**Product:** battery-electric four-rotor crop-spraying drone, 20 litres

**Who and why**
- Spraying contractors treat small, wet or steep fields where tractors do damage.
- They own the aircraft, fly it daily in season and pay for each repair and lost hour.

**Work**
- Carries 20 litres (20 kg).
- Sprays up to 7 L/min in total. Droplet size is set in flight, without changing parts.
- Flies 6 minutes on one charge with a full tank and the spray on, at 35 °C and 800 m altitude.
- Full thrust is at least 1.7 times the full weight.
- Shows the pilot the liquid left, to 1 litre.

**Handling**
- At most 35 kg ready to fly, without liquid; two people lift it.
- Packs by hand, without tools, into 1,200 x 1,200 mm and 800 mm high.
- One person changes the battery within a minute, without tools.
- The filler takes a 60 mm filling hose.
- The tank comes out without tools for cleaning.

**Life in the field**
- Withstands level landings at three times its full weight.
- Lives with sun, mud, fertiliser and pesticide, and is hosed down daily.
- A broken blade or bent rotor arm is changed with hand tools, without soldering.

**Business**
- 1,000 aircraft a year.
- Works cost at most EUR 5,000 without the battery.
- The maker has a general machining, sheet-metal and assembly shop. Outside suppliers offer printed boards, forgings, composites, all common plastics processes, castings, profiles, welding, rubber goods and finishing.

The designer's answer:

**What a full tank asks of the rotors**

My budget is 31.5 kg ready to fly. Adding up the pieces and wiring gives 34.3 kg, so I size for 54.3 kg at take-off: 54.3 x 9.81 / 4 = 133 N per rotor.

Endurance sets the propeller. At 965 mm across and an assumed figure of merit of 0.74, hovering takes 133^1.5 / √(2 x 1.225 x 0.73) / 0.74 = 1,550 W at the shaft. Four drives at 86.5% efficiency draw 7.2 kW, and spraying adds 0.55 kW. An 800 mm propeller would shorten the arms, but on a hot day at 800 m it cuts the flight to about 5.6 minutes. The motors therefore stand 860 mm from the centre, which leaves about 250 mm between neighbouring tips.

**The tank takes the middle, so the battery goes aft**

The liquid's weight changes, so the tank sits at the centre. A battery on top would block the filler and the tank's way out. I stand it upright behind the tank, where it lifts straight out. The price is balance: 8 kg at 210 mm moves the centre of mass back 31 mm, and with the rest about 41 mm. The rear rotors then carry 133 x (1 + 41/608) = 142 N and need 1,710 W, or 1,850 W in hot, thin air.

Each motor is a direct-drive outrunner with a 96 x 28 mm stator, rated 2,000 W and 7.9 N m. The rear hover takes 6.6 N m at about 2,480 rpm. Full thrust of 250 N takes about 11.6 N m, against a 12 N m peak. I buy stator and magnets as a kit and turn the base and bell round two standard 6001 bearings. A retainer under the lower bearing carries the lift.

**Packing 2.2 m into 1.2 m**

Flying, the rotors span about 2,180 mm, so the arms fold beside the body: the front pair 137° rearward, the rear pair 121° forward. On upright hinge axes they would collide, since the pins on one side are about 510 mm apart and each motor sits 469 mm from its pin. I lean the axes 18°, so that front arms rise and rear arms sink past each other.

One-piece propellers parked along the arms would still make the pack about 1,300 mm long. Each blade therefore pivots on a shoulder screw and folds back along its arm. A broken blade also comes off with one screw and one nut, though the spare must match its partner's weight within 0.5 g.

**Holding the arm open**

Full thrust puts 250 x 0.468 = 117 N m on each hinge. An over-centre latch is quick, but it holds one side of the joint, while thrust bends the arm up and its weight bends it down on the ground. I use a hand-turned sleeve with an M52 x 2 thread, which pulls a collar on the arm against the fixed half's end face, above and below alike. Over 49 mm the moment becomes about 2.4 kN at the thread. The 40 x 36 mm carbon tube sees 250 x 354 / 2,161 = 41 MPa where the hinge's spigot ends inside it.

An unlocked arm must not drop. About 2.9 kg at 469 mm on the leaned axis asks for 2.9 x 9.81 x 0.469 x sin 18° = 4.1 N m. Disc springs press a friction ring with 2,600 N; at a friction of 0.33 and 8 mm radius it drags with 7 N m. Wet, the friction must stay above 0.2, which is to be tested.

**Spraying, weighing and washing out**

Fixed nozzles need changing for each droplet size. Spinning discs need only a new speed, so one hangs under each rear rotor, in its downwash. Throwing 2 L/min off a 78 mm disc at 16,000 rpm takes 0.033 x 65² = 140 W, which leaves a 150 W motor 10 W for the disc's air drag, not yet worked out.

Two 4 L/min pumps feed the discs. Under the tank they would fill by gravity, but the strainer bowl already ends 171 mm above the ground. They sit behind the tank instead, and are flexible-impeller pumps that prime themselves and shut the line at rest.

The tank stands on three load cells. Pegs locate it, and two detent pins hold it down without taking its weight off the cells.

**A frame and tank for 1,000 a year**

The cost limit rules out a moulded carbon frame. The frame is four lengths of one 20 x 50 mm 6063 profile, bonded and screwed into corner blocks. One 6061 profile, sliced 60 mm thick, gives all four corners, two of them turned over.

The HDPE tank is rotationally moulded, since a blow mould would not pay. That process does not give accurate threads, so the neck and outlet are turned from HDPE and welded on. The filler cap is moulded plain and threaded on the lathe, which saves an unscrewing mould.

Leg sockets meet the tube at a compound angle, so they are investment-cast. Blades, pod caps, board lids and the nose cover are injection-moulded: the shells get draft, and flutes core out the blades' thick roots. The radar and meter brackets are laser-cut and bent sheet.

In a level landing at three times full weight, a rear leg takes about 440 N. At 169 mm offset that is 74 N m; the 22 x 1.5 mm S355 tube yields at 165 N m.

**Leads and hoses through a folding arm**

Power and throttle leads run inside each arm; the rear arms add the spray hose and the disc motor's cable. At the hinge they leave through a slot and wrap the knuckle when the arm folds. A rear drive draws 1,710 / 0.865 / 46.2 = 43 A from a low battery, against its XT90 plug's 45 A. In hot, thin air a full tank would take that to 46.3 A, so with more than 18 litres aboard the flight controller has the aircraft land at 48 V, where the plug carries 1,850 / 0.865 / 48 = 44.6 A. Two litres less take 5 N off each rotor, and at 46.2 V the plug then carries 46.3 x (137/142)^1.5 = 43.9 A. With the spray on, those two litres are gone long before the battery is low. These margins of 1 to 5% rest on the assumed figure of merit, so the current is to be measured before release, and a larger plug fitted if it passes 45 A. The boards sit under gasketed lids whose ports grip the cables.

**Building and mending it**

The frame comes first, then the skids, arms and motors, then pumps and boards. Looms are drawn in before the corners and lids close. Tank, covers, propellers and battery follow.

In service, an arm comes off with four M5 flange screws once its loom and any antenna leads or hose are unplugged and unclipped at the body. A front arm's antenna plugs do not pass their glands, so they are cut off and new ones crimped on. The tank is lifted out first to reach the power and spray boards.

**Check against the brief**

- 20 litres, 20 kg: the rotors are sized for it. The tank holds about 20 litres only when filled to the neck, so its volume is to be tested.
- 7 L/min: the pumps are rated for 8, but the loss in the 5 mm bore hoses and the meters has to be worked out; flow and priming to be tested.
- Droplets set in flight: not shown even at 4 L/min in total, as drag may slow the discs. At 7 L/min torque limits the discs to about 9,700 rpm, so fine droplets are missed there. Full speed takes 0.058 x 65² = 245 W a disc before drag, so the atomizers need 300 W motors, with stalks, fuses and leads to match; the drag sum must confirm that size.
- 6 minutes: about 6.7 at 35 °C and 800 m, using 90% of 1,036 Wh; to be tested.
- Thrust 1.7 times weight: 1.88 in standard air. At 35 °C and 800 m a limit of 3,300 rpm would leave about 1.6, so in such air the flight controller raises it to 3,450 rpm, for 1.6 x (3,450/3,300)² = 1.75. With a winding of 80 rpm/V that would take 43 V before losses, too near a low battery's 46.2 V; the motors have 90 rpm/V and take 3,450 / 90 = 38 V. Thrust and blades are to be tested at that speed on a low battery.
- Liquid to 1 litre: to be tested, as hoses also pull on the tank.
- 35 kg: 34.3 kg by addition, with little to spare for the larger atomizer motors and sleeve switches asked for here; to be weighed with them. Two people would lift about 17 kg each; where they grip is still to be settled.
- Packed size: met, at about 1,050 mm wide, 650 mm long over the fixed hinge halves and under 700 mm high.
- Battery: no tools, one latch and a lift; the minute is to be tested.
- Filler: met; the basket narrows to about 68 mm.
- Tank out without tools: two pins, one plug and two hoses pushed onto barbs; pulling those hoses off by hand is to be tested.
- Landing: the leg tube has a factor of 2.2; the whole gear needs a drop test.
- Sun, mud, hosing and chemicals: to be tested; the plastics' UV grades have yet to be chosen.
- Repairs: met for blades, and for arms changed whole with their motors. A motor or controller alone needs soldering, and a bent rail means a new bonded frame.
- Cost: not costed; a priced parts list must come before release. The sliced profiles, rotational moulding and lathe-cut cap serve it.

Some weak spots remain. No sensor proves that a sleeve is tight, so each needs a switch that keeps the motors from starting until the sleeve is screwed home, but never stops them in flight. Its place on the hinge, its lead and its input on a board have yet to be worked out. There is no stop button on the aircraft, where a hand would have to pass the rotors, so the pilot's remote needs a guarded stop that opens the battery's electronic switch; no remote is in the model yet. Hand tightening does not preload the hinge against full thrust, so the joint's play and the thread's fatigue have to be worked out, and wear there needs testing.

The model below does not yet have the larger atomizer motors, the sleeve switches or the remote with its stop. All three hold up its release.

design.py (build123d, millimetres) builds the pieces and their assembly, and ends with product, the parts list, where each made piece names the folder of its shop programs. Its other words: bodies: what moves as one, the first standing still; joins: how the copies of a body hold; joints: a tree, each at 0 in the pose drawn; stops: copies that meet at the end of a range; order: each copy with the way it comes from, and how far; show: about six seconds of the product at work; carries: the load of its use; yearly: how many are made in a year; spec: the ratings, loads, sizes and flows of such a product; drives: what moves each axis; tools: tool points with their payload; balances: it walks, flies, swims or balances; harnesses: wires and cables with their ends, holds and runs, cut to length; tolerances: datums, sizes and fits that matter, by piece. Part 1 of 5:

FILE: design.py
"""Four-rotor crop-spraying drone with a 20 litre tank. The nose points to -y and the aircraft's left is +x."""

import functools
import math
from collections import defaultdict, namedtuple

from build123d import *


# ---------------------------------------------------------------- layout
ARM_Z = 434  # height of the arms' axes and of the frame's middle
ROOT_R, PIN_R, MOTOR_R = 244, 392, 860  # from the centre to the corner's face, the hinge pin and the motor
HINGE_ROLL = 18  # front arms rise and rear arms sink as they fold, so that they pass each other
FRONT_FOLD, REAR_FOLD = 137, 121  # the tongue then lies on its fork's ramp, with the blades clear of the tank and the atomizers of the skids
REAR_SPLAY = 5  # the parked rear blades stand off their arm, clear of the front motors
Arm = namedtuple("Arm", "name sx sy spin blade_angle")  # spin: 1 is counter-clockwise from above
ARMS = [Arm("front left", 1, -1, 1, -125), Arm("rear left", 1, 1, -1, -50), Arm("rear right", -1, 1, 1, -125), Arm("front right", -1, -1, -1, -52)]
SIDES = (1, -1)

# ---------------------------------------------------------------- frame
MEMBER_W, MEMBER_H, MEMBER_WALL, MEMBER_EDGE = 20, 50, 2.5, 1
MEMBER_WEB_Z, MEMBER_WEB = 11, 2  # two webs take the screws' squeeze
RAIL_X, RAIL_HALF = 170, 116
CROSS_Y, CROSS_HALF = 150, 130
FRAME_TOP = ARM_Z + MEMBER_H / 2
FORK_DEPTH, FORK_PLAY, CHEEK_OUT, CHEEK_IN = 36, 0.2, 4, 7  # epoxy fills the play between the two extrusions
FORK_BOLTS, FORK_BOLT_Z = (9, 27), 15  # from the member's end; above and below its middle
CORNER_H, CORNER_REACH, CORNER_FLANK, CORNER_WAIST = 60, 197, 132, 104
CORNER_FLUTES, FLUTE_R = 5, 1.5
CORNER_INNER = [(130, 133), (153, 110)]  # ends of the slanted wall that faces the tank
CORNER_CHAMBER = [(182, 156, 4), (156, 182, 4), (135, 161, 4), (135, 144, 3), (140, 138, 3), (139, 130, 3), (149, 120, 3), (166, 122, 4), (166, 140, 4)]
CORNER_POSTS = [(176, 138), (138, 176), (133, 137), (155, 115)]  # M4, for the leg socket below and the cover above
CORNER_WINDOW, CORNER_THROAT = 25, 32  # cable ways that an XT90 plug passes
HOOP_SCREW_Y, HOOP_SCREW_Z = 179, 8
NOSE_SCREW_X, NOSE_SCREW_Z = 137, 17
COVER_T = 2
COVER_OUTLINE = [(154, 107, 4), (184, 107, 3), (196, 148, 3), (148, 196, 3), (133, 196, 3), (133, 163, 2), (126, 160, 2), (126, 135, 4)]

# ---------------------------------------------------------------- landing gear
SKID_D, SKID_WALL, SKID_BEND = 22, 1.5, 33  # a leg yields at 165 N m
SKID_TRACK, SKID_FRONT, SKID_REAR, SKID_FOOT = 265, -271, 299, 100  # half track; ends and length of the feet
SKID_RISE, SKID_RAMP = 114, 66
SKID_DRAIN, SKID_DRAIN_AT = 4.5, 62  # a hole under each foot lets out the water that runs down from the corners
LEG_TOP = (162, 165, ARM_Z - CORNER_H / 2)
SOCKET_D, SOCKET_LENGTH, SOCKET_SEAT, SOCKET_BOLT, SOCKET_PLATE, SOCKET_FLATS = 30, 38, 6, 22, 7, 28
SOCKET_ROOT, SOCKET_WEB, SOCKET_WEB_REACH = 34, 6, 36  # the socket swells toward its plate, and a web braces it along the skid
SOCKET_DRAIN, DRAIN_D = (141, 156), 10  # the antenna leads pass here too, in a rubber bush
SOCKET_OUTLINE = [(152, 104, 6), (167, 110, 6), (187, 136, 8), (190, 172, 10), (170, 193, 10), (130, 186, 6), (124, 133, 6)]

# ---------------------------------------------------------------- arm; stations along it count from the hinge pin, but the stub's, the strip's and those ending in _R from the centre
STUB_D, STUB_WALL, STUB_BORE, GLUE = 54, 2, 42, 0.1
FLANGE_W, FLANGE_H, FLANGE_T, FLANGE_EDGE, FLANGE_SPIGOT = 68, 60, 6, 7, 38
FLANGE_RIB_HALF, FLANGE_RIB_Z = 9, 13  # a rib in the bore takes the mast's thread
FLANGE_BOLTS = [(y, z) for y in (27, -27) for z in (23, -23)]
STUB_START, STUB_END = ROOT_R + FLANGE_T, PIN_R - 20
FLANGE_SCREW_R, FORK_SCREW_R = 270, 365
MAST_R, ROD_R = 275, 356
STRIP_START, STRIP_END, STRIP_W, STRIP_H = 289, 356, 10, 4  # the rib along the top of each stub
SADDLE_W, SADDLE_T, SADDLE_ARC = 12, 1.5, 64  # the curved plate under a front stub's two screws
PIN_OFFSET, PIN_D, PIN_LENGTH = 33, 6, 55
EAR_REACH, EAR_HALF, EAR_START, EAR_END, EAR_EDGE = 43, 27.4, -20, 16, 3
SLOT_HALF, SLOT_START, SLOT_FLOOR, SLOT_CORNER = 18, -14.5, 8, 4.5
HINGE_SPIGOT, ROD_WINDOW = -54, 23
LOCK_THREAD, LOCK_PITCH, LOCK_TURNS = 52, 2, 10  # M52 x 2
THREAD_START, SPLIT, COLLAR_END, TONGUE_SPIGOT = 24, 40, 50, 114
COLLAR_D, TONGUE_BORE, TONGUE_FACE, TONGUE_NECK = 49.4, 29, 18, 20
KNUCKLE_R, KNUCKLE_HALF, BUSH_D, BUSH_FLANGE = 10, 16.5, 8, 1
FRICTION_RING = (20, 12.2, SLOT_HALF - KNUCKLE_HALF)  # it drags with 7 N m, and an arm's weight turns it with 4.1 N m at most
HINGE_SPRING, HINGE_SPRING_NEST, HINGE_SPRING_H = (6.2, 12.5, 0.7), 4, 5.75  # two nests of disc springs, 6.2 high when free
HINGE_SHIM, HINGE_WASHER = (12, PIN_D, 1), (10, 5.3, 1)  # the shim under the pin's head keeps its shoulder short of the nut's washer
THRUST_D, THRUST_PLAY, THRUST_LENGTH = 13, 0.04, PIN_LENGTH - EAR_HALF - HINGE_SPRING_H - KNUCKLE_HALF - BUSH_FLANGE  # slides in one ear and presses the tongue on the ring
SLEEVE_D, SLEEVE_START, SLEEVE_END, SLEEVE_NOSE, SLEEVE_TAPER = 61, 21, 82, 47, 10
SLEEVE_FLUTES, SLEEVE_FLUTE_R, SLEEVE_FLUTE_DEPTH = 12, 6, 1.8
SLEEVE_STOP = 105
SLEEVE_CORD, SLEEVE_GROOVE = 2, (43.3, 56, 58.7)  # an O-ring drags on the tube, so that the sleeve cannot shake loose
TUBE_D, TUBE_WALL, TUBE_END_R = 40, 2, 884
TUBE_START_R = PIN_R + COLLAR_END
HOSE_SLOT_R, HOSE_SLOT = 790, (46, 16)
BUNG_T, BUNG_SQUEEZE, TIP_BUNG_R = 8, 1.2, 828  # foam plugs that steady a loom at the corner's window and the tube's mouth
FRONT_BUNDLE, REAR_BUNDLE, COAX_D = 12.5, 16, 3

# ---------------------------------------------------------------- motor pod; x from the motor's axis, z from the arm's
MOUNT_START, MOUNT_END, MOUNT_RING = -34, 37, 47
DECK_Z, DECK_T, DECK_HALF, DECK_WEB = 27, 5, 34, 13
PAD_Y, PAD_HALF = -25, 17
LUG_X, LUG_Z, LUG_R, LUG_HALF, LUG_ROOT, SLIT = (-22, 23), -33, 6.5, 8, -29, 2
MOUNT_SCREW_X = (8, -20)  # they key the mount to the tube
BAND_GAP_X, BAND_GAP, BAND_GAP_FLOOR = 1, 3, 14  # parts the clamp into two bands
WIRE_NOTCH = (24, 9)  # where it starts, and its half height
MOTOR_BOLTS = [(x, y) for x in (14, -14) for y in (29, -29)]
ESC_START, ESC_END, ESC_T, ESC_HALF = -32, 22, 15, 17.5
ESC_BOLTS = [(-24, 12), (14, -12)]
ESC_COWL, ESC_SUPPLY_Z, ESC_SIGNAL_Z = 13, -2, 7  # its leads are soldered on and potted, and turn into the tube under a cowl of this half height
ESC_PLATE, ESC_PLATE_X = (46, 32, 1.5), (ESC_START + ESC_END) / 2
ESC_BOSS_X, ESC_BOSS_D, ESC_BOSS_H = -11, 6, 2.5
CAP_HALF, CAP_TOP, CAP_BOTTOM, CAP_DEPTH, CAP_WALL, CAP_EDGE = 26, 30, -38, 26, 2, 4
CAP_BOLTS = [(0, 23.5), (4.5, -25)]
CAP_POCKET = (17, 6.5)
CAP_FACETS = [(0, 0, (0, -CAP_DEPTH, 0)), (25, 0, (11, -CAP_DEPTH, 0)), (88, 0, (CAP_HALF, 0, 0)), (0, 88, (0, 0, CAP_TOP)), (0, -88, (0, 0, CAP_BOTTOM)), (180, 0, (0, 20, 0))]
BUMP_X = -26
BUMP_FACETS = [(0, 0, (0, -18, 0)), (88, 0, (15, 0, 0)), (0, 88, (0, 0, 17)), (0, -88, (0, 0, -17)), (180, 0, (0, 16, 0))]

# ---------------------------------------------------------------- motor
MOTOR_D, BASE_D, BASE_BOSS, BASE_STEP, BASE_TOP = 106, 102, 74, 31, 35
TOWER_D, TOWER_SHOULDER, TOWER_TOP, TOWER_BORE = 36, 42, 66, 24
BASE_VENTS, BASE_VENT_R, BASE_VENT = 12, 43.5, (18, 10)
BEARING = (12, 28, 8)  # 6001-2RS C3: bore, outside, width
BEARING_SEAT, JOURNAL = BEARING[1] - 0.02, BEARING[0] - 0.01  # N7, g5: the shaft slides in, and its retainer clamps both inner rings
LOWER_BEARING_Z, UPPER_BEARING_Z = 33, 58
SPACER_D, SPACER_BORE, SPACER_LENGTH = 16, 12.2, UPPER_BEARING_Z - LOWER_BEARING_Z - BEARING[2]  # keeps the retainer's squeeze off the balls
STATOR_D, STATOR_Z, STATOR_H, STATOR_TEETH = 96, 37, 28, 36
COIL_BORE, COIL_D, COIL_END = 68, 92, 3  # the coils stand this far out of each end of the stack
COIL_Z, COIL_TOP = STATOR_Z - COIL_END, STATOR_Z + STATOR_H + COIL_END
TROUGH_BORE, TROUGH_D, TROUGH_Z = 56, COIL_D + 2, COIL_Z - 1  # a trough in the base clears the coils' lower ends
KEY_D, KEY_LENGTH, KEY_R, KEY_Z = 4, 8, 12.5, 52  # a dowel in the tower takes the stator's torque and clocks its leads
RING_Z, RING_TOP, RING_BORE, MAGNET_BORE = 36, 67, 102, 97
BELL_ROOF, BELL_TOP, BELL_SEAT, BELL_HUB, BELL_RIM = 71.5, 74, 80, 42, MAGNET_BORE
BELL_Z = STATOR_Z + STATOR_H + 0.2  # epoxy bonds the spigot to the ring's bore, its end face and the magnets' ends
BELL_SLOTS, BELL_SLOT_W = 18, 12
SHAFT_HEAD, SHAFT_HEAD_H, SHAFT_PRESS = 18, 3, 0.03
RETAINER_D, RETAINER_T = 17, 2.5
PROP_CIRCLE = 31  # four M4
PROP_BOLTS = [(PROP_CIRCLE / 2 * math.cos(a), PROP_CIRCLE / 2 * math.sin(a)) for a in map(math.radians, (45, 135, 225, 315))]

# ---------------------------------------------------------------- propeller
PIVOT_R, PIVOT_D, PIVOT_LENGTH = 41, 8, 16
PIVOT_POSITION = 0.06  # zone of the pivots' holes in both clamp plates, so that any two plates pair
BLADE_LAG, BLADE_LEAD = 125, 150  # how far a blade swings back and forward
CLAMP_END, CLAMP_WAIST, CLAMP_HUB = 15, 11, 22
UPPER_WAIST = 6  # the propeller's screws pass beside it
LOWER_PLATE_T, UPPER_PLATE_T, CLAMP_GAP = 6, 3, 11.2
PIVOT_SPRING, PIVOT_SPRINGS = (8.2, 16, 0.4), 3  # disc springs in series, 2.7 high when free, set the blade's friction
WASHER = (8.4, 30, 1)
EYE_D, EYE_HUB, EYE_T, EYE_WEB = 34, 19, CLAMP_GAP - 2 * WASHER[2], 4.2
EYE_BUSH = (12, PIVOT_D + 0.02, 8)  # bronze
BLADE_Z = BELL_SEAT + LOWER_PLATE_T + CLAMP_GAP / 2
BLADE_LAND = 1  # the edges' thickness
ROOT_FLUTES, ROOT_FLUTE_W, ROOT_FLUTE_START, ROOT_FLUTE_END = (-11, -5.5, 0, 5.5, 11), 1.8, 9.9, 64  # they core the thick root out from above
BLADE_ROWS = [  # from the pivot, leading edge, trailing edge, pitch angle, thickness, camber
    (7, 15, -15, 0, 8, 0), (30, 18, -21, 4, 8, 0), (55, 21, -31, 15, 6.6, 1.5), (90, 27, -47, 20, 5.4, 3), (140, 27, -50, 19, 5, 3),
    (220, 23, -43, 15, 4.4, 2.5), (300, 19, -34, 12, 3.8, 2), (370, 14, -27, 10, 3, 1.5), (415, 9, -22, 9, 2.4, 1), (441, -2, -18, 9, 1.8, 0.5)]

# ---------------------------------------------------------------- atomizer; in the pod's coordinates
HANGER_LEG, HANGER_FOOT, HANGER_T, HANGER_Z, HANGER_START, HANGER_END = 17.5, 25, 4.5, -44.5, -29, 30
HANGER_BOLTS = [(-6, -3), (6, -3)]
STALK_WALL, STALK_HEAD_WALL, STALK_END_WALL, STALK_FOOT_Z, STALK_RIM = 3, 5.5, 4, -194, -12
NUT_TRACK, NUT_RIB_H = 5.3, 3.4  # two ribs hold each spindle nut; their gap at the back wall
STALK_FRONT = [(16, HANGER_Z), (16, -150), (29, -181), (29, STALK_FOOT_Z)]  # half width at each height
STALK_BACK = [(15, HANGER_Z), (15, -142), (31, -184), (31, STALK_FOOT_Z)]
STALK_WAIST = [(-25, -105), (0, -118, 4), (0, -162, 6), (STALK_RIM - 1, -186), (-25, -186)]
HOSE_EYE_X, HOSE_EYE_Z, HOSE_EYE_D = -23, -99, 13
STALK_COLLAR = (-73, -60, 0.8)  # bottom, top, and how far it stands out
SPINDLE_X, SPINDLE_CAN, SPINDLE_CAN_TOP, SPINDLE_FLANGE, SPINDLE_BODY, SPINDLE_BOLT_Y = 8, 26, -172, 50, 40, 21
FEED_TOP, FEED_BOTTOM, FEED_BOSS, FEED_BORE = -224, -237, 42, 13
SHROUD_D, SHROUD_T, SHROUD_DROP = 76, 3, 6
FEED_PORT_Z, FEED_DROP_R, FEED_BOLT_Y = -230.5, 13, 14
DISC_D, DISC_Z, DISC_T, DISC_TOP, DISC_NUT_Z, DISC_VANES = 78, -254, 2.5, -242, -247, 18
DISC_BORE, DISC_FLAT, DISC_POCKET, SPINDLE_D = 8, 3.3, 16, 12  # the pocket takes an 8 mm socket
DISC_WASHER = (15, 5.3, 1)  # it seats on the shaft's shoulder, so that the nut cannot crush the hub

# ---------------------------------------------------------------- antennas
MAST_STUD, MAST_FOOT, MAST_D, MAST_STEP, MAST_H, MAST_BORE = 12, 24, 28, 21, 67, 7
MAST_REACH, MAST_SCREW_Z = STUB_D / 2 - FLANGE_RIB_Z, 32
GNSS_D, GNSS_H, GNSS_STUD = 19, 39, 12
ROD_D, ROD_LENGTH = 6, 83

# ---------------------------------------------------------------- nose; a facet is its normal's heading from the front, its rise, and a point on it
NOSE_WALL, NOSE_EDGE, NOSE_RIM, NOSE_FLOOR = 2.5, 10, -166, 370
NOSE_FACETS = [
    (0, -7, (0, -268, 468)), (27, -7, (125, -247, 466)), (65, -3, (126, -247, 466)), (87, 0, (148, -197, 440)),
    (0, 67, (0, -264, 483)), (52, 52, (125, -247, 468)),
    (0, -88.5, (0, NOSE_RIM, NOSE_FLOOR - 1)), (0, -36, (0, -260, 402)), (27, -38, (122, -240, 402)), (72, -42, (122, -240, 402)), (180, 0, (0, -130, 0))]
HUMP_FACETS = [(0, 44, (0, -207, 507)), (80, 30, (72, -170, 543)), (0, 86, (0, -170, 544)), (0, -90, (0, 0, 485)), (180, 0, (0, -136, 0))]
NOSE_NOTCH = (126.5, 392.5, 470)  # round the corner blocks: inner edge, bottom, top
WINDOW_Y, WINDOW_OUTLINE = -249, [(33, 376, 5), (43, 408, 5), (-43, 408, 5), (-33, 376, 5)]
LENS_Z, LENS_D = 394, 12
CAMERA_BOLT_X, CAMERA_SEAT_Y = 18, -238
PANEL_DEPTH, PANEL_OUTLINE = 2.5, [(126, 408, 4), (190, 408, 4), (190, 484, 4), (128, 465, 4)]
POCKET_D = 7
TRAY_T, TRAY_BEND, TRAY_FRONT = 2, 2, -222
TRAY_WALL = [(102, NOSE_FLOOR), (102, 378), (122, 400), (122, 408), (131, 410), (131, 472), (145, 472), (145, 485), (137, 494.5), (93, 521), (80, 521), (68, 540)]  # half width at each height
TRAY_FLOOR = [(102, -160), (102, -208), (88, TRAY_FRONT)]
GLAND_Y, GLAND_X = -203, (88, 67, 46)  # trunk or radars, positioning antenna, rod antenna
FLIGHT_Z, FLIGHT_HOLES, DAMPER_H = 442, (94, 90), 10
MODULE, MODULE_ROWS, MODULE_BOLTS = (70, 20, 12), (32, 9), [(30, 6), (-30, -6)]  # positioning, radio
MODULE_SCREWS = [(x, row + y) for row in MODULE_ROWS for x, y in MODULE_BOLTS]
BOARD_T, BOARD_CORNER = 1.6, 3
RADAR_W, RADAR_H, RADAR_T, RADAR_Z, RADAR_BOLTS, RADAR_WELL = 72, 72, 15, 325, (60, 60), 3
GROUND_RADAR_H, GROUND_RADAR_T, GROUND_RADAR_BOLTS, GROUND_RADAR_TILT, GROUND_RADAR_AT = 62, 12, (62, 50), 26, 35
BRACKET_T, BRACKET_BEND, BRACKET_HALF, BRACKET_FACE, BRACKET_KNEE, BRACKET_BACK, BRACKET_SLOPE = 3, 4, 36, -217, 286, -180, 68
BRACKET_BOLTS = [(x, y) for x in (24, -24) for y in (-187, -201)]

# ---------------------------------------------------------------- tank
TANK_WALL, TANK_EDGE, TANK_SEAT = 3, 12, 490
SHOULDER_FACETS = [
    (0, -90, (0, 0, TANK_SEAT)), (0, 90, (0, 0, 596)), (90, 7, (186, 0, 497)), (180, -80, (0, 84, TANK_SEAT)), (90, 62, (178, 0, 558)),
    (0, 0, (0, -159, 0)), (0, 70, (0, -162, 544)), (42, 7, (186, -62, 497)), (42, 58, (178, -62, 546)), (180, 8, (0, 132, 497)), (180, 55, (0, 122, 570))]
BELLY = (280, 133, -135, 90, 70, 45)  # height, half width, front, back, front and rear corner radii
SUMP = (212, 52, -30, 70, 22, 22)
BELLY_EDGE = 10
RECESS_HALF, RECESS_Y, RECESS_EDGE = 38, -102, 10
KEEL_HALF, KEEL_DEPTH = (20, 42), 3  # the shallow recess in the sloping front: half width at the sump and at the knee
NECK_AT, NECK_TILT = (-69, 18, 622), 15  # the middle of the cap's rim
NECK_D, NECK_FOOT, NECK_THREAD, NECK_PITCH, NECK_H, MOUTH_D = 102, 120, 96, 3, 18, 80
NECK_LIP, NECK_SEAT, WELD_PILOT = 5, -3, 3  # both threads are on welded fittings
OUTLET_Y, OUTLET_D, OUTLET_PITCH, OUTLET_Z, OUTLET_BORE = 42, 40, 2, 176, 22
OUTLET_HEAD, OUTLET_HEAD_H, OUTLET_PORT_Z, OUTLET_CHAMBER, OUTLET_ROOF = 46, 24, 195, 31, 6  # the fixed head carries both barbs, so the bowl comes off with the hoses on
FLOAT_Z, FLOAT_X, FLOAT_D, FLOAT_HOLE = 298, 0, 16, 20  # it warns of the last tenth, and the load cells tell the rest
FILLER_D, FILLER_H, FILLER_WALL, FILLER_RIBS, FILLER_RIB_H = 104, 23, 3, 6, 3
GASKET_SHEET, GASKET_T = 2.5, 2  # free and squeezed
VENT_STEM, VENT_HOLE, VENT_R, VENT_HOLES = 4, 3, 6, 4  # air enters past an umbrella valve as the pumps draw
BOWL_D, BOWL_TOP, BOWL_BOTTOM = 49, 187, 171
BOWL_FLUTES, BOWL_FLUTE_D, BOWL_FLUTE_DEPTH, BOWL_FLUTE_H = 10, 10, 1.5, 10  # a grip for the fingers
BASKET_D, BASKET_SEAT, BASKET_DEPTH = 84, 3, 50  # a sieve hangs in the filler neck
CELL_AT = [(169, 60), (-169, 60), (0, -136)]  # the load cells
CELL_SEATS = (CELL_AT[0][0] - RAIL_X - MEMBER_W / 2, CELL_AT[2][1] + CROSS_Y - MEMBER_W / 2)  # of a side and the front cell, from the face that their bracket lies on
CELL_D, CELL_PLATE, CELL_PLATE_T, SPARE_BRACKET_Y = 29.5, 46, 2, -21  # each rail has a second bracket, which stays empty
PEG_D, PEG_H, PEG_LEAD, PEG_PLAY = 14, 15, 2, 0.75  # three pegs under the shoulder stand in the cells' cups
KEEPER_D, KEEPER_DROP, KEEPER_PLAY = 5, 6.5, 1.5  # a pin through each side cup and its peg holds the tank down, and leaves its weight on the cell
CELL_BRACKET_W, CELL_BRACKET_OUT, CELL_BRACKET_T = 36, 18, 6
CELL_RELIEF = 9  # a hole in the rail's top clears the end of a side cell's stud

# ---------------------------------------------------------------- battery, pumps and boards
BATTERY_HALF, BATTERY_FRONT, BATTERY_BACK, BATTERY_BOTTOM, BATTERY_TOP = 114, 170, 250, 250, 512
BATTERY_Y = (BATTERY_FRONT + BATTERY_BACK) / 2
RIB_W, RIB_REACH, RIB_Y, RIB_LEAD = 16, 122, 5, (3, 15)  # the ribs lie aft of the middle, so the pack enters one way round only
BEAK_Z, CONTACT_X, CONTACT_PITCH, CONTACT_D, DATA_PLUG = 478, 14, 11, 8, (14, 5, 8)
CONTACTS = [s * (CONTACT_X + k * CONTACT_PITCH) for s in SIDES for k in (0, 1)]
INSERT, INSERT_FLOAT = (62, 12, 8), 1.5  # the contacts float further than the guides let the pack move
HOOP_T, HOOP_BEND, HOOP_BACK, HOOP_START = 3, 4, 259, 169
LATCH_SLOT = (8, 5.4)
GUIDE_W, GUIDE_T, GUIDE_H, GUIDE_PLAY, GUIDE_BOLT_Z = 40, 14, 70, 0.4, 14
GUIDE_FLARE, GUIDE_FLARE_ANGLE, GUIDE_CORNER = 3, 30, 0.5
PLATE_T, PLATE_HALF, PLATE_BOTTOM, PLATE_TOP, PLATE_BOLT_X = 3, 84, 258, 488, 71
PLATE_FOOT, PLATE_KNEE = 73, 335  # its half width below the pumps, and where that ends
PLATE_FACE = CROSS_Y - MEMBER_W / 2 - PLATE_T
STANDOFF, LID_WALL, LID_CORNER = 10, 2, 5
STANDOFF_H = STANDOFF - PLATE_T
SEAL_T, SEAL_SQUEEZE, SEAL_W, SEAL_FLANK = 2, 0.65, 6, 6  # a lid's gasket of 30 Shore A: as squeezed, by how much, its width, and the slope of its port walls
PORT_GRIP, PORT_RIM, BREATHER = 0.2, 3, (3, 10, 0.3)  # a port is this much smaller than its cable; a lid's vent hole, and the membrane on it
BUS_VOLTS, ROTOR_AMPS, PHASE_AMPS, PUMP_AMPS, DISC_AMPS = 51.8, 43, 51, 1.35, 4  # for each drive with its losses, hovering with a full tank and a low battery; the front rotors draw less
SPRAY_AMPS = PUMP_AMPS + DISC_AMPS  # for each side
Cable = namedtuple("Cable", "kind d")
PAIR, TWO_PAIRS, FIVE_PAIRS = (Cable(f"{pairs}x2x0.14 screened twisted pair cable", d) for pairs, d in ((1, 2.9), (2, 4), (5, 4.7)))
SENSOR_CABLE, PUMP_CABLE, DISC_CABLE, LINK_CABLE = Cable("3x0.14 cable", 3.5), Cable("3x0.5 cable", 5.1), Cable("3x0.75 cable", 5.7), Cable("7x1 cable", 8.9)
FLOAT_CABLE, COAX = Cable("2x0.14 cable", 3.5), Cable("double-screened coax RG316", COAX_D)
Plug = namedtuple("Plug", "ref x y heading series nets cable", defaults=(None,))  # its cable leaves along the board, at the heading
PLUG_AXIS, XT90_BODY, XT90_X = {"GH": 1.8, "VH": 5.5, "XT90": 5, "SMA": MODULE[2] / 2 + 1}, (21, 10), 50.35
PLUG_REACH = {"GH": 7.8, "VH": 18.9, "SMA": 14}  # from the middle of the socket's pins to the back of the plug
HANDS = [("left", 1, 0), ("right", -1, 180)]
CAN, BRIDGE = ["CANH", "CANL"], {cell: ["+3V3", "GND", f"CELL_{cell}P", f"CELL_{cell}N"] for cell in "FLR"}
THROTTLES = {arm.name: f"PWM{k}" for k, arm in enumerate(ARMS, 1)}
TRUNK, LINK = ["+12V", "GND", "VAUX", "GND", *CAN, *THROTTLES.values()], ["VSPRAY_L", "GND", "VAUX", *CAN, "GND", "VSPRAY_R"]
POWER_PLUGS = {"trunk": Plug("J7", -67, -31, 180, "GH", TRUNK, FIVE_PAIRS), "link": Plug("J8", 0, -11, -90, "VH", LINK, LINK_CABLE)}
for k, arm in enumerate(ARMS):
    POWER_PLUGS[f"{arm.name} supply"] = Plug(f"J{3 + k}", arm.sx * XT90_X, 22 if arm.sy < 0 else -2, 90 - 90 * arm.sx, "XT90", ["GND", "VBAT"])
    POWER_PLUGS[f"{arm.name} throttle"] = Plug(f"J{9 + k}", arm.sx * 56, 38 if arm.sy < 0 else -18, 90 - 90 * arm.sx, "GH", [THROTTLES[arm.name], "GND"], PAIR)
GAUGE_PLUG = Plug("J13", 0, 6, 90, "GH", CAN)
SPRAY_PLUGS = {
    "link": Plug("J1", 0, 1, 90, "VH", LINK, LINK_CABLE), "float": Plug("J2", -48, -23, 180, "GH", ["LOW", "GND"], FLOAT_CABLE), "front cell": Plug("J3", 48, -23, 0, "GH", BRIDGE["F"], TWO_PAIRS)}
FLIGHT_PLUGS = {
    "trunk": Plug("J1", -45, -26, 180, "GH", TRUNK, FIVE_PAIRS), "radar": Plug("J2", 45, -12, 0, "GH", ["VRADAR1", "GND", *CAN], TWO_PAIRS),
    "ground radar": Plug("J3", 45, -24, 0, "GH", ["VRADAR2", "GND", *CAN], TWO_PAIRS), "camera": Plug("J4", -45, -9, 180, "GH", ["+5V", "GND", "USB_P", "USB_N"], TWO_PAIRS)}
for k, (word, side, heading) in enumerate(HANDS):
    letter = word[0].upper()
    SPRAY_PLUGS[f"{word} pump"] = Plug(f"J{4 + k}", side * 36, 25, heading, "VH", [f"VPUMP_{letter}", "GND", f"PUMP_{letter}"], PUMP_CABLE)
    SPRAY_PLUGS[f"{word} disc"] = Plug(f"J{6 + k}", side * 36, 11, heading, "VH", [f"VDISC_{letter}", "GND", f"DISC_{letter}"], DISC_CABLE)
    SPRAY_PLUGS[f"{word} meter"] = Plug(f"J{8 + k}", side * 48, -1, heading, "GH", [f"VFLOW_{letter}", "GND", f"FLOW_{letter}"], SENSOR_CABLE)
    SPRAY_PLUGS[f"{word} cell"] = Plug(f"J{10 + k}", side * 48, -12, heading, "GH", BRIDGE[letter], TWO_PAIRS)
ANTENNA_PLUGS = {(side, row): Plug(None, side * (MODULE[0] / 2 + 5), row, heading, "SMA", [], COAX) for _, side, heading in HANDS for row in MODULE_ROWS}
Case = namedtuple("Case", "name z board holes lift lid wells seat plugs")  # a board at its lift, under a sealed lid whose screw wells end at the seat
POWER = Case("Power", 436, (150, 88), (74, 74), STANDOFF_H, (160, 98, 27), (74, 74), STANDOFF_H + BOARD_T, [*POWER_PLUGS.values()])
SPRAY = Case("Spray", 300, (112, 68), (38, 58), STANDOFF_H, (140, 78, 25), (38, 58), STANDOFF_H + BOARD_T, [*SPRAY_PLUGS.values()])
FLIGHT = Case("Flight", FLIGHT_Z, (104, 100), FLIGHT_HOLES, DAMPER_H, (140, 110, 29), (118, 90), STANDOFF - TRAY_T, [*FLIGHT_PLUGS.values(), *ANTENNA_PLUGS.values()])
BUSBAR_W, BUSBAR_T, BUSBAR_HOLES = 14, 2, (453, 470)
SOCKET_HALF, SOCKET_BOLT_X, TERMINAL_HALF, TERMINAL_FOOT = 48, 41, 24, FRAME_TOP + 4
PUMP_D, PUMP_Y, PUMP_Z, PUMP_START, PUMP_END, PUMP_BOLTS = 38, 115, 364, 14, 72, (8, 77)
PUMP_PORT_Z, METER_PORT_X, BARB, PUSH_IN = 11.5, 7.5, 14, (14, 8.1, 5, 4)  # a push-in socket for the 8 mm hose: outside, bore, support sleeve, passage
METER_X, METER_FRONT, METER_BACK, METER_W, METER_TOP, METER_H = 171, -100, -15, 30, 403, 21
METER_BRACKET_Y, METER_BRACKET_W, METER_BRACKET_T, METER_BOLT = -60, 38, 2, 11
CLIP_Y, CLIP_BORE, CLIP_T, CLIP_REACH = (METER_BRACKET_Y + METER_BOLT, 20), 13, 1.4, 14.5
CLIP_Z = ARM_Z + FORK_BOLT_Z - CLIP_REACH

# ---------------------------------------------------------------- holes, shared with the drill jigs
PITCH = {3: 0.5, 4: 0.7, 5: 0.8, 6: 1, 8: 1.25}
CLEAR = {3: 3.4, 4: 4.5, 5: 5.5}
SUNK_HEAD = {3: 6.72, 4: 8.96}  # ISO 10642
CLINCH = {3: (4.2, 6.3, 1.5), 4: (5.4, 7.9, 2)}  # self-clinching nuts: hole, body, height
Bore = namedtuple("Bore", "at along d depth tap tap_depth pitch", defaults=(0, 0, 0))
X, Y, Z = Vector(1, 0, 0), Vector(0, 1, 0), Vector(0, 0, 1)


def tapped(at, along, size, length, pitch=None):
    pitch = pitch or PITCH[size]
    return Bore(at, along, round(size - pitch, 1), length + 3 * pitch, size, length, pitch)


def grid(width, height):
    return [(sx * width / 2, sy * height / 2) for sx in SIDES for sy in SIDES]


def rolled(station, radius, size, sides):
    """Tapped holes in a hinge half, one to each side of the given ways by the hinge's roll."""
    ways = [side.rotate(Axis.X, roll) for side in sides for roll in (HINGE_ROLL, -HINGE_ROLL)]
    return [tapped(X * station + way * radius, -way, size, 6) for way in ways]


def hinge_turn(arm):
    """Turns the knuckle from the arm's +y to the side that the arm folds to."""
    return 90 + 90 * arm.sx * arm.sy + arm.sx * HINGE_ROLL


def fork_holes(half):
    return [(end * (half - step), z * FORK_BOLT_Z) for end in SIDES for step in FORK_BOLTS for z in SIDES]


def through_member(places, size):
    return [Bore((x, MEMBER_W / 2, z), -Y, CLEAR[size], MEMBER_W + 2) for x, z in places]


RAIL_OUT, CROSS_OUT = RAIL_X + MEMBER_W / 2 + CHEEK_OUT, CROSS_Y + MEMBER_W / 2 + CHEEK_OUT
DIAGONAL, ACROSS = Vector(1, 1, 0).normalized(), Vector(-1, 1, 0).normalized()
WINDOW_AT = (Vector(CORNER_INNER[0]) + Vector(CORNER_INNER[1])) / 2
FORK_SCREWS = [(Vector(RAIL_OUT, y, z), X) for y, z in fork_holes(RAIL_HALF) if y > 0] + [(Vector(x, CROSS_OUT, z), Y) for x, z in fork_holes(CROSS_HALF) if x > 0]
CORNER_HOLES = [
    Bore(WINDOW_AT, DIAGONAL, CORNER_WINDOW, 14), Bore(DIAGONAL * ROOT_R, -DIAGONAL, CORNER_THROAT, 8),
    *[Bore(at, -out, CLEAR[5], CHEEK_OUT + 2) for at, out in FORK_SCREWS],
    *[tapped(at - out * (CHEEK_OUT + MEMBER_W), -out, 5, CHEEK_IN + 2) for at, out in FORK_SCREWS],
    *[tapped(DIAGONAL * ROOT_R + ACROSS * y + Z * z, -DIAGONAL, 5, 12) for y, z in FLANGE_BOLTS],
    *[tapped((x, y, s * CORNER_H / 2), Z * -s, 4, 10.5) for x, y in CORNER_POSTS for s in SIDES],
    *[tapped((CORNER_FLANK, HOOP_SCREW_Y, s * HOOP_SCREW_Z), X, 5, 10.5) for s in SIDES],
    *[tapped((NOSE_SCREW_X, CORNER_REACH, s * NOSE_SCREW_Z), -Y, 3, 8) for s in SIDES]]
RAIL_HOLES = [
    *through_member(fork_holes(RAIL_HALF) + [(y, s * FORK_BOLT_Z) for y in (CELL_AT[0][1], SPARE_BRACKET_Y) for s in SIDES], 5),
    *through_member([(y, FORK_BOLT_Z) for y in (METER_BRACKET_Y - METER_BOLT, *CLIP_Y)], 4),
    Bore((CELL_AT[0][1], 0, MEMBER_H / 2), -Z, CELL_RELIEF, MEMBER_WALL + 2)]
FRONT_MEMBER_HOLES = through_member(fork_holes(CROSS_HALF) + [(0, s * FORK_BOLT_Z) for s in SIDES], 5)
REAR_MEMBER_HOLES = [
    *through_member(fork_holes(CROSS_HALF), 5), *through_member(grid(2 * PLATE_BOLT_X, 2 * FORK_BOLT_Z), 4),
    *[Bore((s * SOCKET_BOLT_X, 0, MEMBER_H / 2), -Z, CLEAR[4], MEMBER_H + 2) for s in SIDES]]
FLANGE_HOLES = [
    *[Bore((0, y, z), X, CLEAR[5], FLANGE_T + 2) for y, z in FLANGE_BOLTS],
    tapped((MAST_R - ROOT_R, 0, STUB_D / 2 - STUB_WALL), -Z, MAST_STUD, MAST_REACH, 1), tapped((FLANGE_SCREW_R - ROOT_R, 0, STUB_WALL - STUB_D / 2), Z, 4, 6)]
FORK_TAPS = rolled(FORK_SCREW_R - PIN_R, STUB_D / 2 - STUB_WALL, 4, [-Y])
FORK_HALF_HOLES = [*[Bore((ROD_R - PIN_R, 0, s * (STUB_D / 2 - STUB_WALL)), Z * -s, ROD_WINDOW, 9) for s in SIDES], *FORK_TAPS]
TONGUE_HOLES = rolled(SLEEVE_STOP, TUBE_D / 2 - TUBE_WALL, 3, [Z, -Z])  # one points straight down in each of the four arms
MOUNT_HOLES = [
    *[Bore((x, y, DECK_Z), -Z, CLEAR[4], DECK_T + 1) for x, y in MOTOR_BOLTS],
    *[Bore((x, LUG_HALF, LUG_Z), -Y, CLEAR[4], LUG_HALF - 0.5) for x in LUG_X], *[tapped((x, -SLIT / 2, LUG_Z), -Y, 4, LUG_HALF + 1) for x in LUG_X],
    *[tapped((x, PAD_Y, z), Y, 3, 11) for x, z in ESC_BOLTS], *[tapped((MOUNT_END, y, z), -X, 3, 8) for y, z in CAP_BOLTS],
    *[tapped((x, MOUNT_RING / 2, 0), -Y, 3, 5) for x in MOUNT_SCREW_X]]
HANGER_HOLES = [*[Bore((x, LUG_HALF + HANGER_T, LUG_Z), -Y, CLEAR[4], HANGER_T + 1) for x in LUG_X], *[Bore((x, y, HANGER_Z), Z, CLEAR[4], HANGER_T + 1) for x, y in HANGER_BOLTS]]
STALK_HOLES = [
    *[Bore((x, y, HANGER_Z), -Z, CLEAR[4], STALK_HEAD_WALL + 1) for x, y in HANGER_BOLTS],
    *[Bore((SPINDLE_X, s * SPINDLE_BOLT_Y, STALK_FOOT_Z), Z, CLEAR[3], STALK_END_WALL + 1) for s in SIDES],
    Bore((HOSE_EYE_X, 0, HOSE_EYE_Z + 2), -Z, HOSE_EYE_D, 5)]
FEED_HOLES = [
    Bore((-FEED_DROP_R, 0, FEED_BOTTOM), Z, 4, FEED_PORT_Z - FEED_BOTTOM), tapped((-FEED_BOSS / 2, 0, FEED_PORT_Z), X, 6, 8),
    *[Bore((0, s * FEED_BOLT_Y, FEED_BOTTOM), Z, CLEAR[3], FEED_TOP - FEED_BOTTOM + 1) for s in SIDES]]
SHROUD_HOLES = [Bore((0, s * FEED_BOLT_Y, 0), Z, CLEAR[3], SHROUD_T + 1) for s in SIDES]
OUTLET_PORTS = [tapped((s * OUTLET_HEAD / 2, 0, SUMP[0] - OUTLET_PORT_Z), X * -s, 10, 10, 1) for s in SIDES]
CELL_BRACKET_HOLES = [*[tapped((x, 0, MEMBER_H / 2 + CELL_BRACKET_T), -Z, 6, CELL_BRACKET_T + 2) for x in CELL_SEATS], *[tapped((0, 0, s * FORK_BOLT_Z), X, 5, 10) for s in SIDES]]
PEG_HOLE = Bore((0, PEG_D / 2, KEEPER_DROP), -Y, KEEPER_D + KEEPER_PLAY, PEG_D + 1)
GUIDE_HOLES = [tapped((0, 0, s * GUIDE_BOLT_Z), -X, 4, 9) for s in SIDES]
LOWER_PLATE_HOLES = [tapped((s * PIVOT_R, 0, LOWER_PLATE_T), -Z, 6, LOWER_PLATE_T + 2) for s in SIDES]
PROP_HOLES = [Bore((x, y, LOWER_PLATE_T), -Z, CLEAR[4], LOWER_PLATE_T + 1) for x, y in PROP_BOLTS]
UPPER_PLATE_HOLES = [Bore((s * PIVOT_R, 0, UPPER_PLATE_T), -Z, PIVOT_D, UPPER_PLATE_T + 2) for s in SIDES]
PUMP_FEET = [(s * x, PUMP_Z) for s in SIDES for x in PUMP_BOLTS]
RADAR_SEAT = Plane((0, BRACKET_FACE, RADAR_Z), X, -Y)
SLOPE = Y.rotate(Axis.X, -GROUND_RADAR_TILT)
GROUND_RADAR_SEAT = Plane(Vector(0, BRACKET_FACE, BRACKET_KNEE) + SLOPE * GROUND_RADAR_AT, X, SLOPE.cross(X))
RADAR_BRACKET_HOLES = [tapped(seat.from_local_coords(at), -seat.z_dir, 3, BRACKET_T + 1) for seat, bolts in ((RADAR_SEAT, RADAR_BOLTS), (GROUND_RADAR_SEAT, GROUND_RADAR_BOLTS)) for at in grid(*bolts)]
NECK = Pos(NECK_AT) * Rot(0, -NECK_TILT, 0)
NECK_AXIS = Plane(NECK).z_dir
TANK_HOLES = [
    Bore((0, OUTLET_Y, SUMP[0]), Z, OUTLET_BORE + 2 * WELD_PILOT, TANK_WALL + 1), Bore((FLOAT_X, BELLY[3], FLOAT_Z), -Y, FLOAT_HOLE, TANK_WALL + 1),
    Bore(Vector(NECK_AT) + NECK_AXIS * NECK_SEAT, -NECK_AXIS, MOUTH_D + 2 * WELD_PILOT, TANK_WALL + 1)]


def stub_holes(arm):
    inward = [hole.along.rotate(Axis.X, hinge_turn(arm)) for hole in FORK_TAPS]
    screws = [Bore(X * (r - STUB_START) - along * STUB_D / 2, along, CLEAR[4], 4) for r, along in [(FLANGE_SCREW_R, Z), *[(FORK_SCREW_R, along) for along in inward]]]
    antennas = [Bore((MAST_R - STUB_START, 0, STUB_D / 2), -Z, MAST_STUD + 0.5, 4), tapped((ROD_R - STUB_START, 0, -STUB_D / 2), Z, 6, 4, 0.75)]
    return screws + antennas if arm.sy < 0 else screws


# ---------------------------------------------------------------- modelling helpers
UP = (Align.CENTER, Align.CENTER, Align.MIN)


def outline(points):
    """A face through (x, y) or (x, y, corner radius)."""
    if sum(a[0] * b[1] - b[0] * a[1] for a, b in zip(points, points[1:] + points[:1])) < 0:
        points = points[::-1]
    face = Face(Wire.make_polygon([p[:2] for p in points]))
    for x, y, radius in (p for p in points if len(p) == 3):
        face = face.fillet_2d(radius, [face.vertices().sort_by_distance((x, y, 0))[0]])
    return face


def grown(face, by):
    return Face(face.outer_wire().offset_2d(by)) if by else face


def both_sides(half):
    return half + [(-p[0], *p[1:]) for p in reversed(half)]


def box_outline(x0, x1, y0, y1, radius=0):
    return outline([(x, y, radius) if radius else (x, y) for x, y in ((x0, y0), (x1, y0), (x1, y1), (x0, y1))])


def block(x0, x1, y0, y1, z0, z1):
    return Solid.make_box(abs(x1 - x0), abs(y1 - y0), abs(z1 - z0), Plane((min(x0, x1), min(y0, y1), min(z0, z1))))


def rod(d, start, along, length):
    return Solid.make_cylinder(d / 2, length, Plane(start, z_dir=along))


def turned(profile, axis=Axis.Z):
    """A body of revolution about Z or X through (diameter, station)."""
    plane = Plane.XZ if axis == Axis.Z else Plane.YX
    return Solid.revolve(plane * outline([(p[0] / 2, *p[1:]) for p in profile]), 360, axis)


def drill(holes):
    """Cuts drilled holes with their points, and threads at the major diameter."""
    for h in holes:
        mouth = [(h.tap, 0), (h.tap, h.tap_depth), (h.d, h.tap_depth)] if h.tap else [(h.d, 0)]
        add(Plane(h.at, z_dir=h.along) * turned([(0, 0), *mouth, (h.d, h.depth), (0, h.depth + 0.3 * h.d)]), mode=Mode.SUBTRACT)


def faceted(facets, radius, inset=0):
    """A convex body, the same on both sides of x = 0, with every edge blended; inset gives the room inside a wall."""
    core = block(-900, 900, -900, 900, -900, 900)
    for heading, rise, (x, y, z) in facets:
        for side in SIDES if heading % 180 else (1,):
            normal = (-Y).rotate(Axis.X, -rise).rotate(Axis.Z, side * heading)
            core = core.split(Plane(Vector(side * x, y, z) - normal * radius, z_dir=normal), Keep.BOTTOM)
    return core.offset_3d(None, radius - inset)


def folded(path, thickness, radius):
    """The section of a bent sheet whose middle follows the path."""
    points, left, right = [Vector(p) for p in path], [], []
    ways = [(b - a).normalized() for a, b in zip(points, points[1:])]
    for point, before, after in zip(points, ways[:1] + ways, ways + ways[-1:]):
        shift, turn = Z.cross(before + after) * (thickness / 2 / (1 + before.dot(after))), before.cross(after).Z
        for side, line in ((1, left), (-1, right)):
            corner = point + shift * side
            line.append((corner.X, corner.Y, radius + thickness * (turn * side < 0)) if abs(turn) > 1e-6 else (corner.X, corner.Y))
    return outline(left + right[::-1])


def polar(radius, angle):
    return radius * math.cos(math.radians(angle)), radius * math.sin(math.radians(angle))


# ---------------------------------------------------------------- nose
def nose_panel(inset):
    """The sunken panel in the left cheek; its edges lie along the mould's pull."""
    heading, rise, point = NOSE_FACETS[2]
    normal = (-Y).rotate(Axis.X, -rise).rotate(Axis.Z, heading)
    with BuildPart() as panel:
        extrude(Plane.XZ.offset(150) * grown(outline(PANEL_OUTLINE), inset), 110, taper=-0.8)
        split(bisect_by=Plane(Vector(point) - normal * (PANEL_DEPTH + inset), z_dir=normal))
    return panel.part


@functools.cache
def nose_body(inset=0):
    """The nose as one solid with its hump, camera window and screw pockets; it runs on past the rim."""
    with BuildPart() as nose:
        add(faceted(NOSE_FACETS, NOSE_EDGE, inset))
        add(faceted(HUMP_FACETS, NOSE_EDGE, inset))
        extrude(Plane.XZ.offset(-WINDOW_Y - inset) * grown(outline(WINDOW_OUTLINE), inset), 25, taper=-3, mode=Mode.SUBTRACT)
        panel = nose_panel(inset)
        add([panel, panel.mirror(Plane.YZ)], mode=Mode.SUBTRACT)
        for x, z in grid(2 * NOSE_SCREW_X, 2 * NOSE_SCREW_Z):
            seat = Plane((x, -CORNER_REACH - NOSE_WALL + inset, ARM_Z + z), z_dir=-Y)
            add(Solid.make_cone(POCKET_D / 2 + inset * 0.8, POCKET_D / 2 + inset * 0.8 + 0.8, 45, seat), mode=Mode.SUBTRACT)
    return nose.part

def make_nose_cover():
    inner, low, high = NOSE_NOTCH
    with BuildPart() as cover:
        add(nose_body())
        add(nose_body(NOSE_WALL), mode=Mode.SUBTRACT)
        split(bisect_by=Plane.XZ.offset(-NOSE_RIM))
        for side in SIDES:
            add(Solid.extrude(Plane.YZ.offset(side * inner) * outline([(-CORNER_REACH, low), (NOSE_RIM, low - 1), (NOSE_RIM, high + 1), (-CORNER_REACH, high)]), X * side * 50), mode=Mode.SUBTRACT)
            boss = Plane((side * CAMERA_BOLT_X, CAMERA_SEAT_Y, LENS_Z), z_dir=-Y)
            add(Solid.make_cone(3, 3.2, CAMERA_SEAT_Y - WINDOW_Y - 1, boss))
            add(Solid.make_cylinder(1.2, CAMERA_SEAT_Y - WINDOW_Y - 2, boss), mode=Mode.SUBTRACT)
        add([rod(CLEAR[3], (x, -CORNER_REACH, ARM_Z + z), -Y, NOSE_WALL + 1) for x, z in grid(2 * NOSE_SCREW_X, 2 * NOSE_SCREW_Z)], mode=Mode.SUBTRACT)
        (back, _), (_, knee), (front, _) = TRAY_FLOOR
        extrude(Plane.XY.offset(NOSE_FLOOR - 5) * outline(both_sides([(back + 1.5, -160), (back + 0.5, knee), (front + 0.3, TRAY_FRONT - 0.5)])), 20, mode=Mode.SUBTRACT)
        add(rod(LENS_D + 0.4, (0, WINDOW_Y - 1, LENS_Z), Y, NOSE_WALL + 2), mode=Mode.SUBTRACT)
    return cover.part


# ---------------------------------------------------------------- tank
def tank_section(row, inset, z):
    _, half, front, back, front_r, rear_r = row
    return Plane.XY.offset(z) * outline(both_sides([(half - inset, front + inset, front_r - inset), (half - inset, back - inset, rear_r - inset)]))


def creases(part, low, high):
    """The sharp edges that lie between two heights."""
    faces = defaultdict(list)
    for face in part.faces():
        for edge in face.edges():
            faces[edge].append(face.normal_at(edge @ 0.5))
    return [edge for edge, normals in faces.items() if low < (edge @ 0.5).Z < high and normals[0].dot(normals[-1]) < 0.7]


@functools.cache
def tank_body(inset=0):
    """Belly, shoulder and neck as one solid; inset gives the room inside the wall."""
    with BuildPart() as tank:
        knee = tank_section(BELLY, BELLY_EDGE, BELLY[0] + BELLY_EDGE / 2)
        loft([tank_section(SUMP, BELLY_EDGE * 0.4, SUMP[0] + BELLY_EDGE), knee], ruled=True)
        extrude(knee, TANK_SEAT + 15 - BELLY[0])
        keel = [Plane.XY.offset(z) * outline(both_sides([(half + 18, y - 2 * KEEL_DEPTH), (half - 6, y + 2 * KEEL_DEPTH)]))
                for half, y, z in zip(KEEL_HALF, (SUMP[2] + BELLY_EDGE * 0.4, BELLY[2] + BELLY_EDGE), (SUMP[0] + BELLY_EDGE, BELLY[0] + BELLY_EDGE / 2))]
        loft(keel, ruled=True, mode=Mode.SUBTRACT)
        recess = both_sides([(RECESS_HALF + 14 + BELLY_EDGE, BELLY[2] - 10), (RECESS_HALF + 3, RECESS_Y + BELLY_EDGE, RECESS_EDGE + BELLY_EDGE)])
        extrude(Plane.XY.offset(SUMP[0]) * outline(recess), TANK_SEAT + 40 - SUMP[0], mode=Mode.SUBTRACT)
        add(tank.solid().offset_3d(None, BELLY_EDGE - inset), mode=Mode.REPLACE)
        add(faceted(SHOULDER_FACETS, TANK_EDGE, inset))
        less = 2 * inset
        add(NECK * turned([(0, -75), (NECK_FOOT - less, -75), (NECK_D - less, NECK_SEAT - inset, NECK_LIP - inset), (0, NECK_SEAT - inset)]))
        fillet(creases(tank.part, TANK_SEAT + inset - 0.1, TANK_SEAT + inset + 0.1), 2 + inset)
        fillet(creases(tank.part, TANK_SEAT + 60, NECK_AT[2] - 24), 5 + inset)
    return tank.part


def make_tank():
    with BuildPart() as tank:
        add(tank_body())
        add(tank_body(TANK_WALL), mode=Mode.SUBTRACT)
        drill(TANK_HOLES)
    return tank.part


PEG_OUTSIDE = [(PEG_D - 2 * PEG_LEAD, PEG_H), (PEG_D, PEG_H - PEG_LEAD), (PEG_D, 0)]


def make_tank_peg():
    with BuildPart() as peg:
        add(turned([(0, PEG_H), *PEG_OUTSIDE, (0, 0)]))
        drill([PEG_HOLE])
    return peg.part


Fitting = namedtuple("Fitting", "bore flange flange_h thread pitch length mouth seat")  # the wider mouth ends at the seat
FILLER_NECK = Fitting(MOUTH_D, NECK_D - 2, 2.5, NECK_THREAD, NECK_PITCH, NECK_H - NECK_SEAT, BASKET_D + 0.4, NECK_H - NECK_SEAT - BASKET_SEAT)
OUTLET_SPIGOT = Fitting(OUTLET_BORE, OUTLET_HEAD, OUTLET_HEAD_H, OUTLET_D, OUTLET_PITCH, SUMP[0] - OUTLET_Z, OUTLET_CHAMBER, OUTLET_ROOF)


def fitting_relief(fitting):
    return fitting.thread - 1.4 * fitting.pitch, fitting.flange_h, fitting.flange_h + 1.5 * fitting.pitch


def weld_fitting(fitting, ports=()):
    """Its flange lies on the tank at z = 0, and its pilot fills the hole in the wall."""
    bore, flange, _, d, pitch, length, mouth, seat = fitting
    (root, start, end), pilot = fitting_relief(fitting), bore + 2 * WELD_PILOT
    with BuildPart() as part:
        add(turned([(bore, -TANK_WALL), (pilot, -TANK_WALL), (pilot, 0), (flange, 0), (flange, start), (root, start), (root, end), (d, end), (d, length - pitch / 2),
                    (d - pitch, length), (mouth, length), (mouth, seat), (bore, seat)]))
        drill(ports)
    return part.part


def make_filler_neck():
    return weld_fitting(FILLER_NECK)


def make_outlet_spigot():
    return weld_fitting(OUTLET_SPIGOT, OUTLET_PORTS)


def make_filler_cap(bore=NECK_THREAD, draft=0):
    roof = NECK_H + GASKET_T
    with BuildPart() as cap:
        add(turned([(bore + draft, 0), (FILLER_D + 4, 0), (FILLER_D + 4, 3), (FILLER_D, 3, 1), (FILLER_D - 1, FILLER_H, 3), (0, FILLER_H), (0, roof), (bore, roof)]))
        with PolarLocations(0, FILLER_RIBS):
            for y in (-7, 0, 7):
                add(Solid.extrude_taper(box_outline(FILLER_D / 2 - 2.5, FILLER_D / 2 + FILLER_RIB_H, y - 1.6, y + 1.6), Z * roof, 1))
        for d, radius, count in ((VENT_STEM, 0, 1), (VENT_HOLE, VENT_R, VENT_HOLES)):
            with PolarLocations(radius, count):
                add(Solid.make_cone(d / 2 - 0.05, d / 2, FILLER_WALL, Plane.XY.offset(roof)), mode=Mode.SUBTRACT)
    return cap.part


def ring(outside, inside, thickness):
    with BuildPart() as washer:
        with BuildSketch():
            Circle(outside / 2)
            Circle(inside / 2, mode=Mode.SUBTRACT)
        extrude(amount=thickness)
    return washer.part


def make_filler_gasket():
    return ring(NECK_THREAD - 0.4, MOUTH_D - 2, GASKET_SHEET)


def make_outlet_gasket():
    return ring(OUTLET_D, OUTLET_CHAMBER, GASKET_SHEET)


BOWL_FLOOR = OUTLET_Z - GASKET_T
BOWL_RELIEF = (OUTLET_D + 0.4, BOWL_FLOOR, BOWL_FLOOR + 2 * OUTLET_PITCH)  # the thread runs out in it, and it keeps the gasket
BOWL_OUTSIDE = [(BOWL_D - 2, BOWL_TOP), (BOWL_D, BOWL_TOP - 1), (BOWL_D, BOWL_BOTTOM)]
BOWL_FLUTE_R = (BOWL_D + BOWL_FLUTE_D) / 2 - BOWL_FLUTE_DEPTH


def make_strainer_bowl():
    root, start, end = BOWL_RELIEF
    with BuildPart() as bowl:
        add(turned([*BOWL_OUTSIDE, (0, BOWL_BOTTOM), (0, start), (root, start), (root, end), (OUTLET_D, end), (OUTLET_D, BOWL_TOP)]))
        with BuildSketch(Plane.XY.offset(BOWL_BOTTOM)):
            with PolarLocations(BOWL_FLUTE_R, BOWL_FLUTES):
                Circle(BOWL_FLUTE_D / 2)
        extrude(amount=BOWL_FLUTE_H, mode=Mode.SUBTRACT)
    return bowl.part


def cell_bracket_section():
    """x counts outward from the member's face."""
    top, out = MEMBER_H / 2, CELL_BRACKET_OUT
    return outline([(0, -top), (out, -top, 2), (out, top + CELL_BRACKET_T, 3), (-MEMBER_W, top + CELL_BRACKET_T, 1), (-MEMBER_W, top), (0, top)]) - box_outline(8, out - 3, 3 - top, top, 2)


def make_cell_bracket():
    with BuildPart() as bracket:
        with BuildSketch(Plane.XZ):
            add(cell_bracket_section())
        extrude(amount=CELL_BRACKET_W / 2, both=True)
        drill(CELL_BRACKET_HOLES)
    return bracket.part


# ---------------------------------------------------------------- frame
def member_section():
    with BuildSketch() as section:
        RectangleRounded(MEMBER_W, MEMBER_H, MEMBER_EDGE)
        RectangleRounded(MEMBER_W - 2 * MEMBER_WALL, MEMBER_H - 2 * MEMBER_WALL, MEMBER_EDGE, mode=Mode.SUBTRACT)
        with GridLocations(0, 2 * MEMBER_WEB_Z, 1, 2):
            Rectangle(MEMBER_W, MEMBER_WEB)
    return section.face()


def member(half, holes):
    with BuildPart() as tube:
        extrude(Plane.YZ * member_section(), half, both=True)
        drill(holes)
    return tube.part


def make_side_rail():
    return member(RAIL_HALF, RAIL_HOLES)


def make_front_member():
    return member(CROSS_HALF, FRONT_MEMBER_HOLES)


def make_rear_member():
    return member(CROSS_HALF, REAR_MEMBER_HOLES)


def corner_section():
    """Seen from above, with the aircraft's centre as its origin."""
    half, face_end = MEMBER_W / 2 + FORK_PLAY, ROOT_R * math.sqrt(2) - CORNER_REACH
    rail_mouth, cross_mouth = RAIL_HALF - FORK_DEPTH, CROSS_HALF - FORK_DEPTH
    waist, shoulder = Vector(RAIL_OUT, CORNER_WAIST + 9), Vector(CORNER_REACH, face_end)
    with BuildSketch() as section:
        add(outline([
            (cross_mouth, CORNER_INNER[0][1], 1), *CORNER_INNER, (CORNER_INNER[1][0], rail_mouth, 1), (RAIL_X - half, rail_mouth, 1), (RAIL_X - half, RAIL_HALF),
            (RAIL_X + half, RAIL_HALF), (RAIL_X + half, rail_mouth, 1), (RAIL_OUT, rail_mouth, 2), (waist.X, waist.Y, 3), (CORNER_REACH, face_end, 1), (face_end, CORNER_REACH, 1),
            (CORNER_FLANK, CORNER_REACH, 1), (CORNER_FLANK, CROSS_OUT, 0.5), (cross_mouth, CROSS_OUT, 2), (cross_mouth, CROSS_Y + half, 1), (CROSS_HALF, CROSS_Y + half),
            (CROSS_HALF, CROSS_Y - half), (cross_mouth, CROSS_Y - half, 1)]))
        add(outline(CORNER_CHAMBER), mode=Mode.SUBTRACT)
        with Locations(*[waist + (shoulder - waist) * (k + 1) / (CORNER_FLUTES + 1) for k in range(CORNER_FLUTES)]):
            Circle(FLUTE_R, mode=Mode.SUBTRACT)
    return section.face()


def make_corner_block():
    with BuildPart() as corner:
        extrude(corner_section(), CORNER_H / 2, both=True)
        drill(CORNER_HOLES)
    return corner.part


def make_corner_cover():
    with BuildPart() as cover:
        with BuildSketch():
            add(outline(COVER_OUTLINE))
            with Locations(*CORNER_POSTS[:2]):
                Circle(CLEAR[4] / 2, mode=Mode.SUBTRACT)
        extrude(amount=COVER_T)
    return cover.part


# ---------------------------------------------------------------- landing gear
SKID_LEAN = math.atan2(SKID_TRACK - LEG_TOP[0], LEG_TOP[2] - SKID_D / 2)
LEG_HEIGHT = (LEG_TOP[2] - SKID_D / 2) / math.cos(SKID_LEAN)
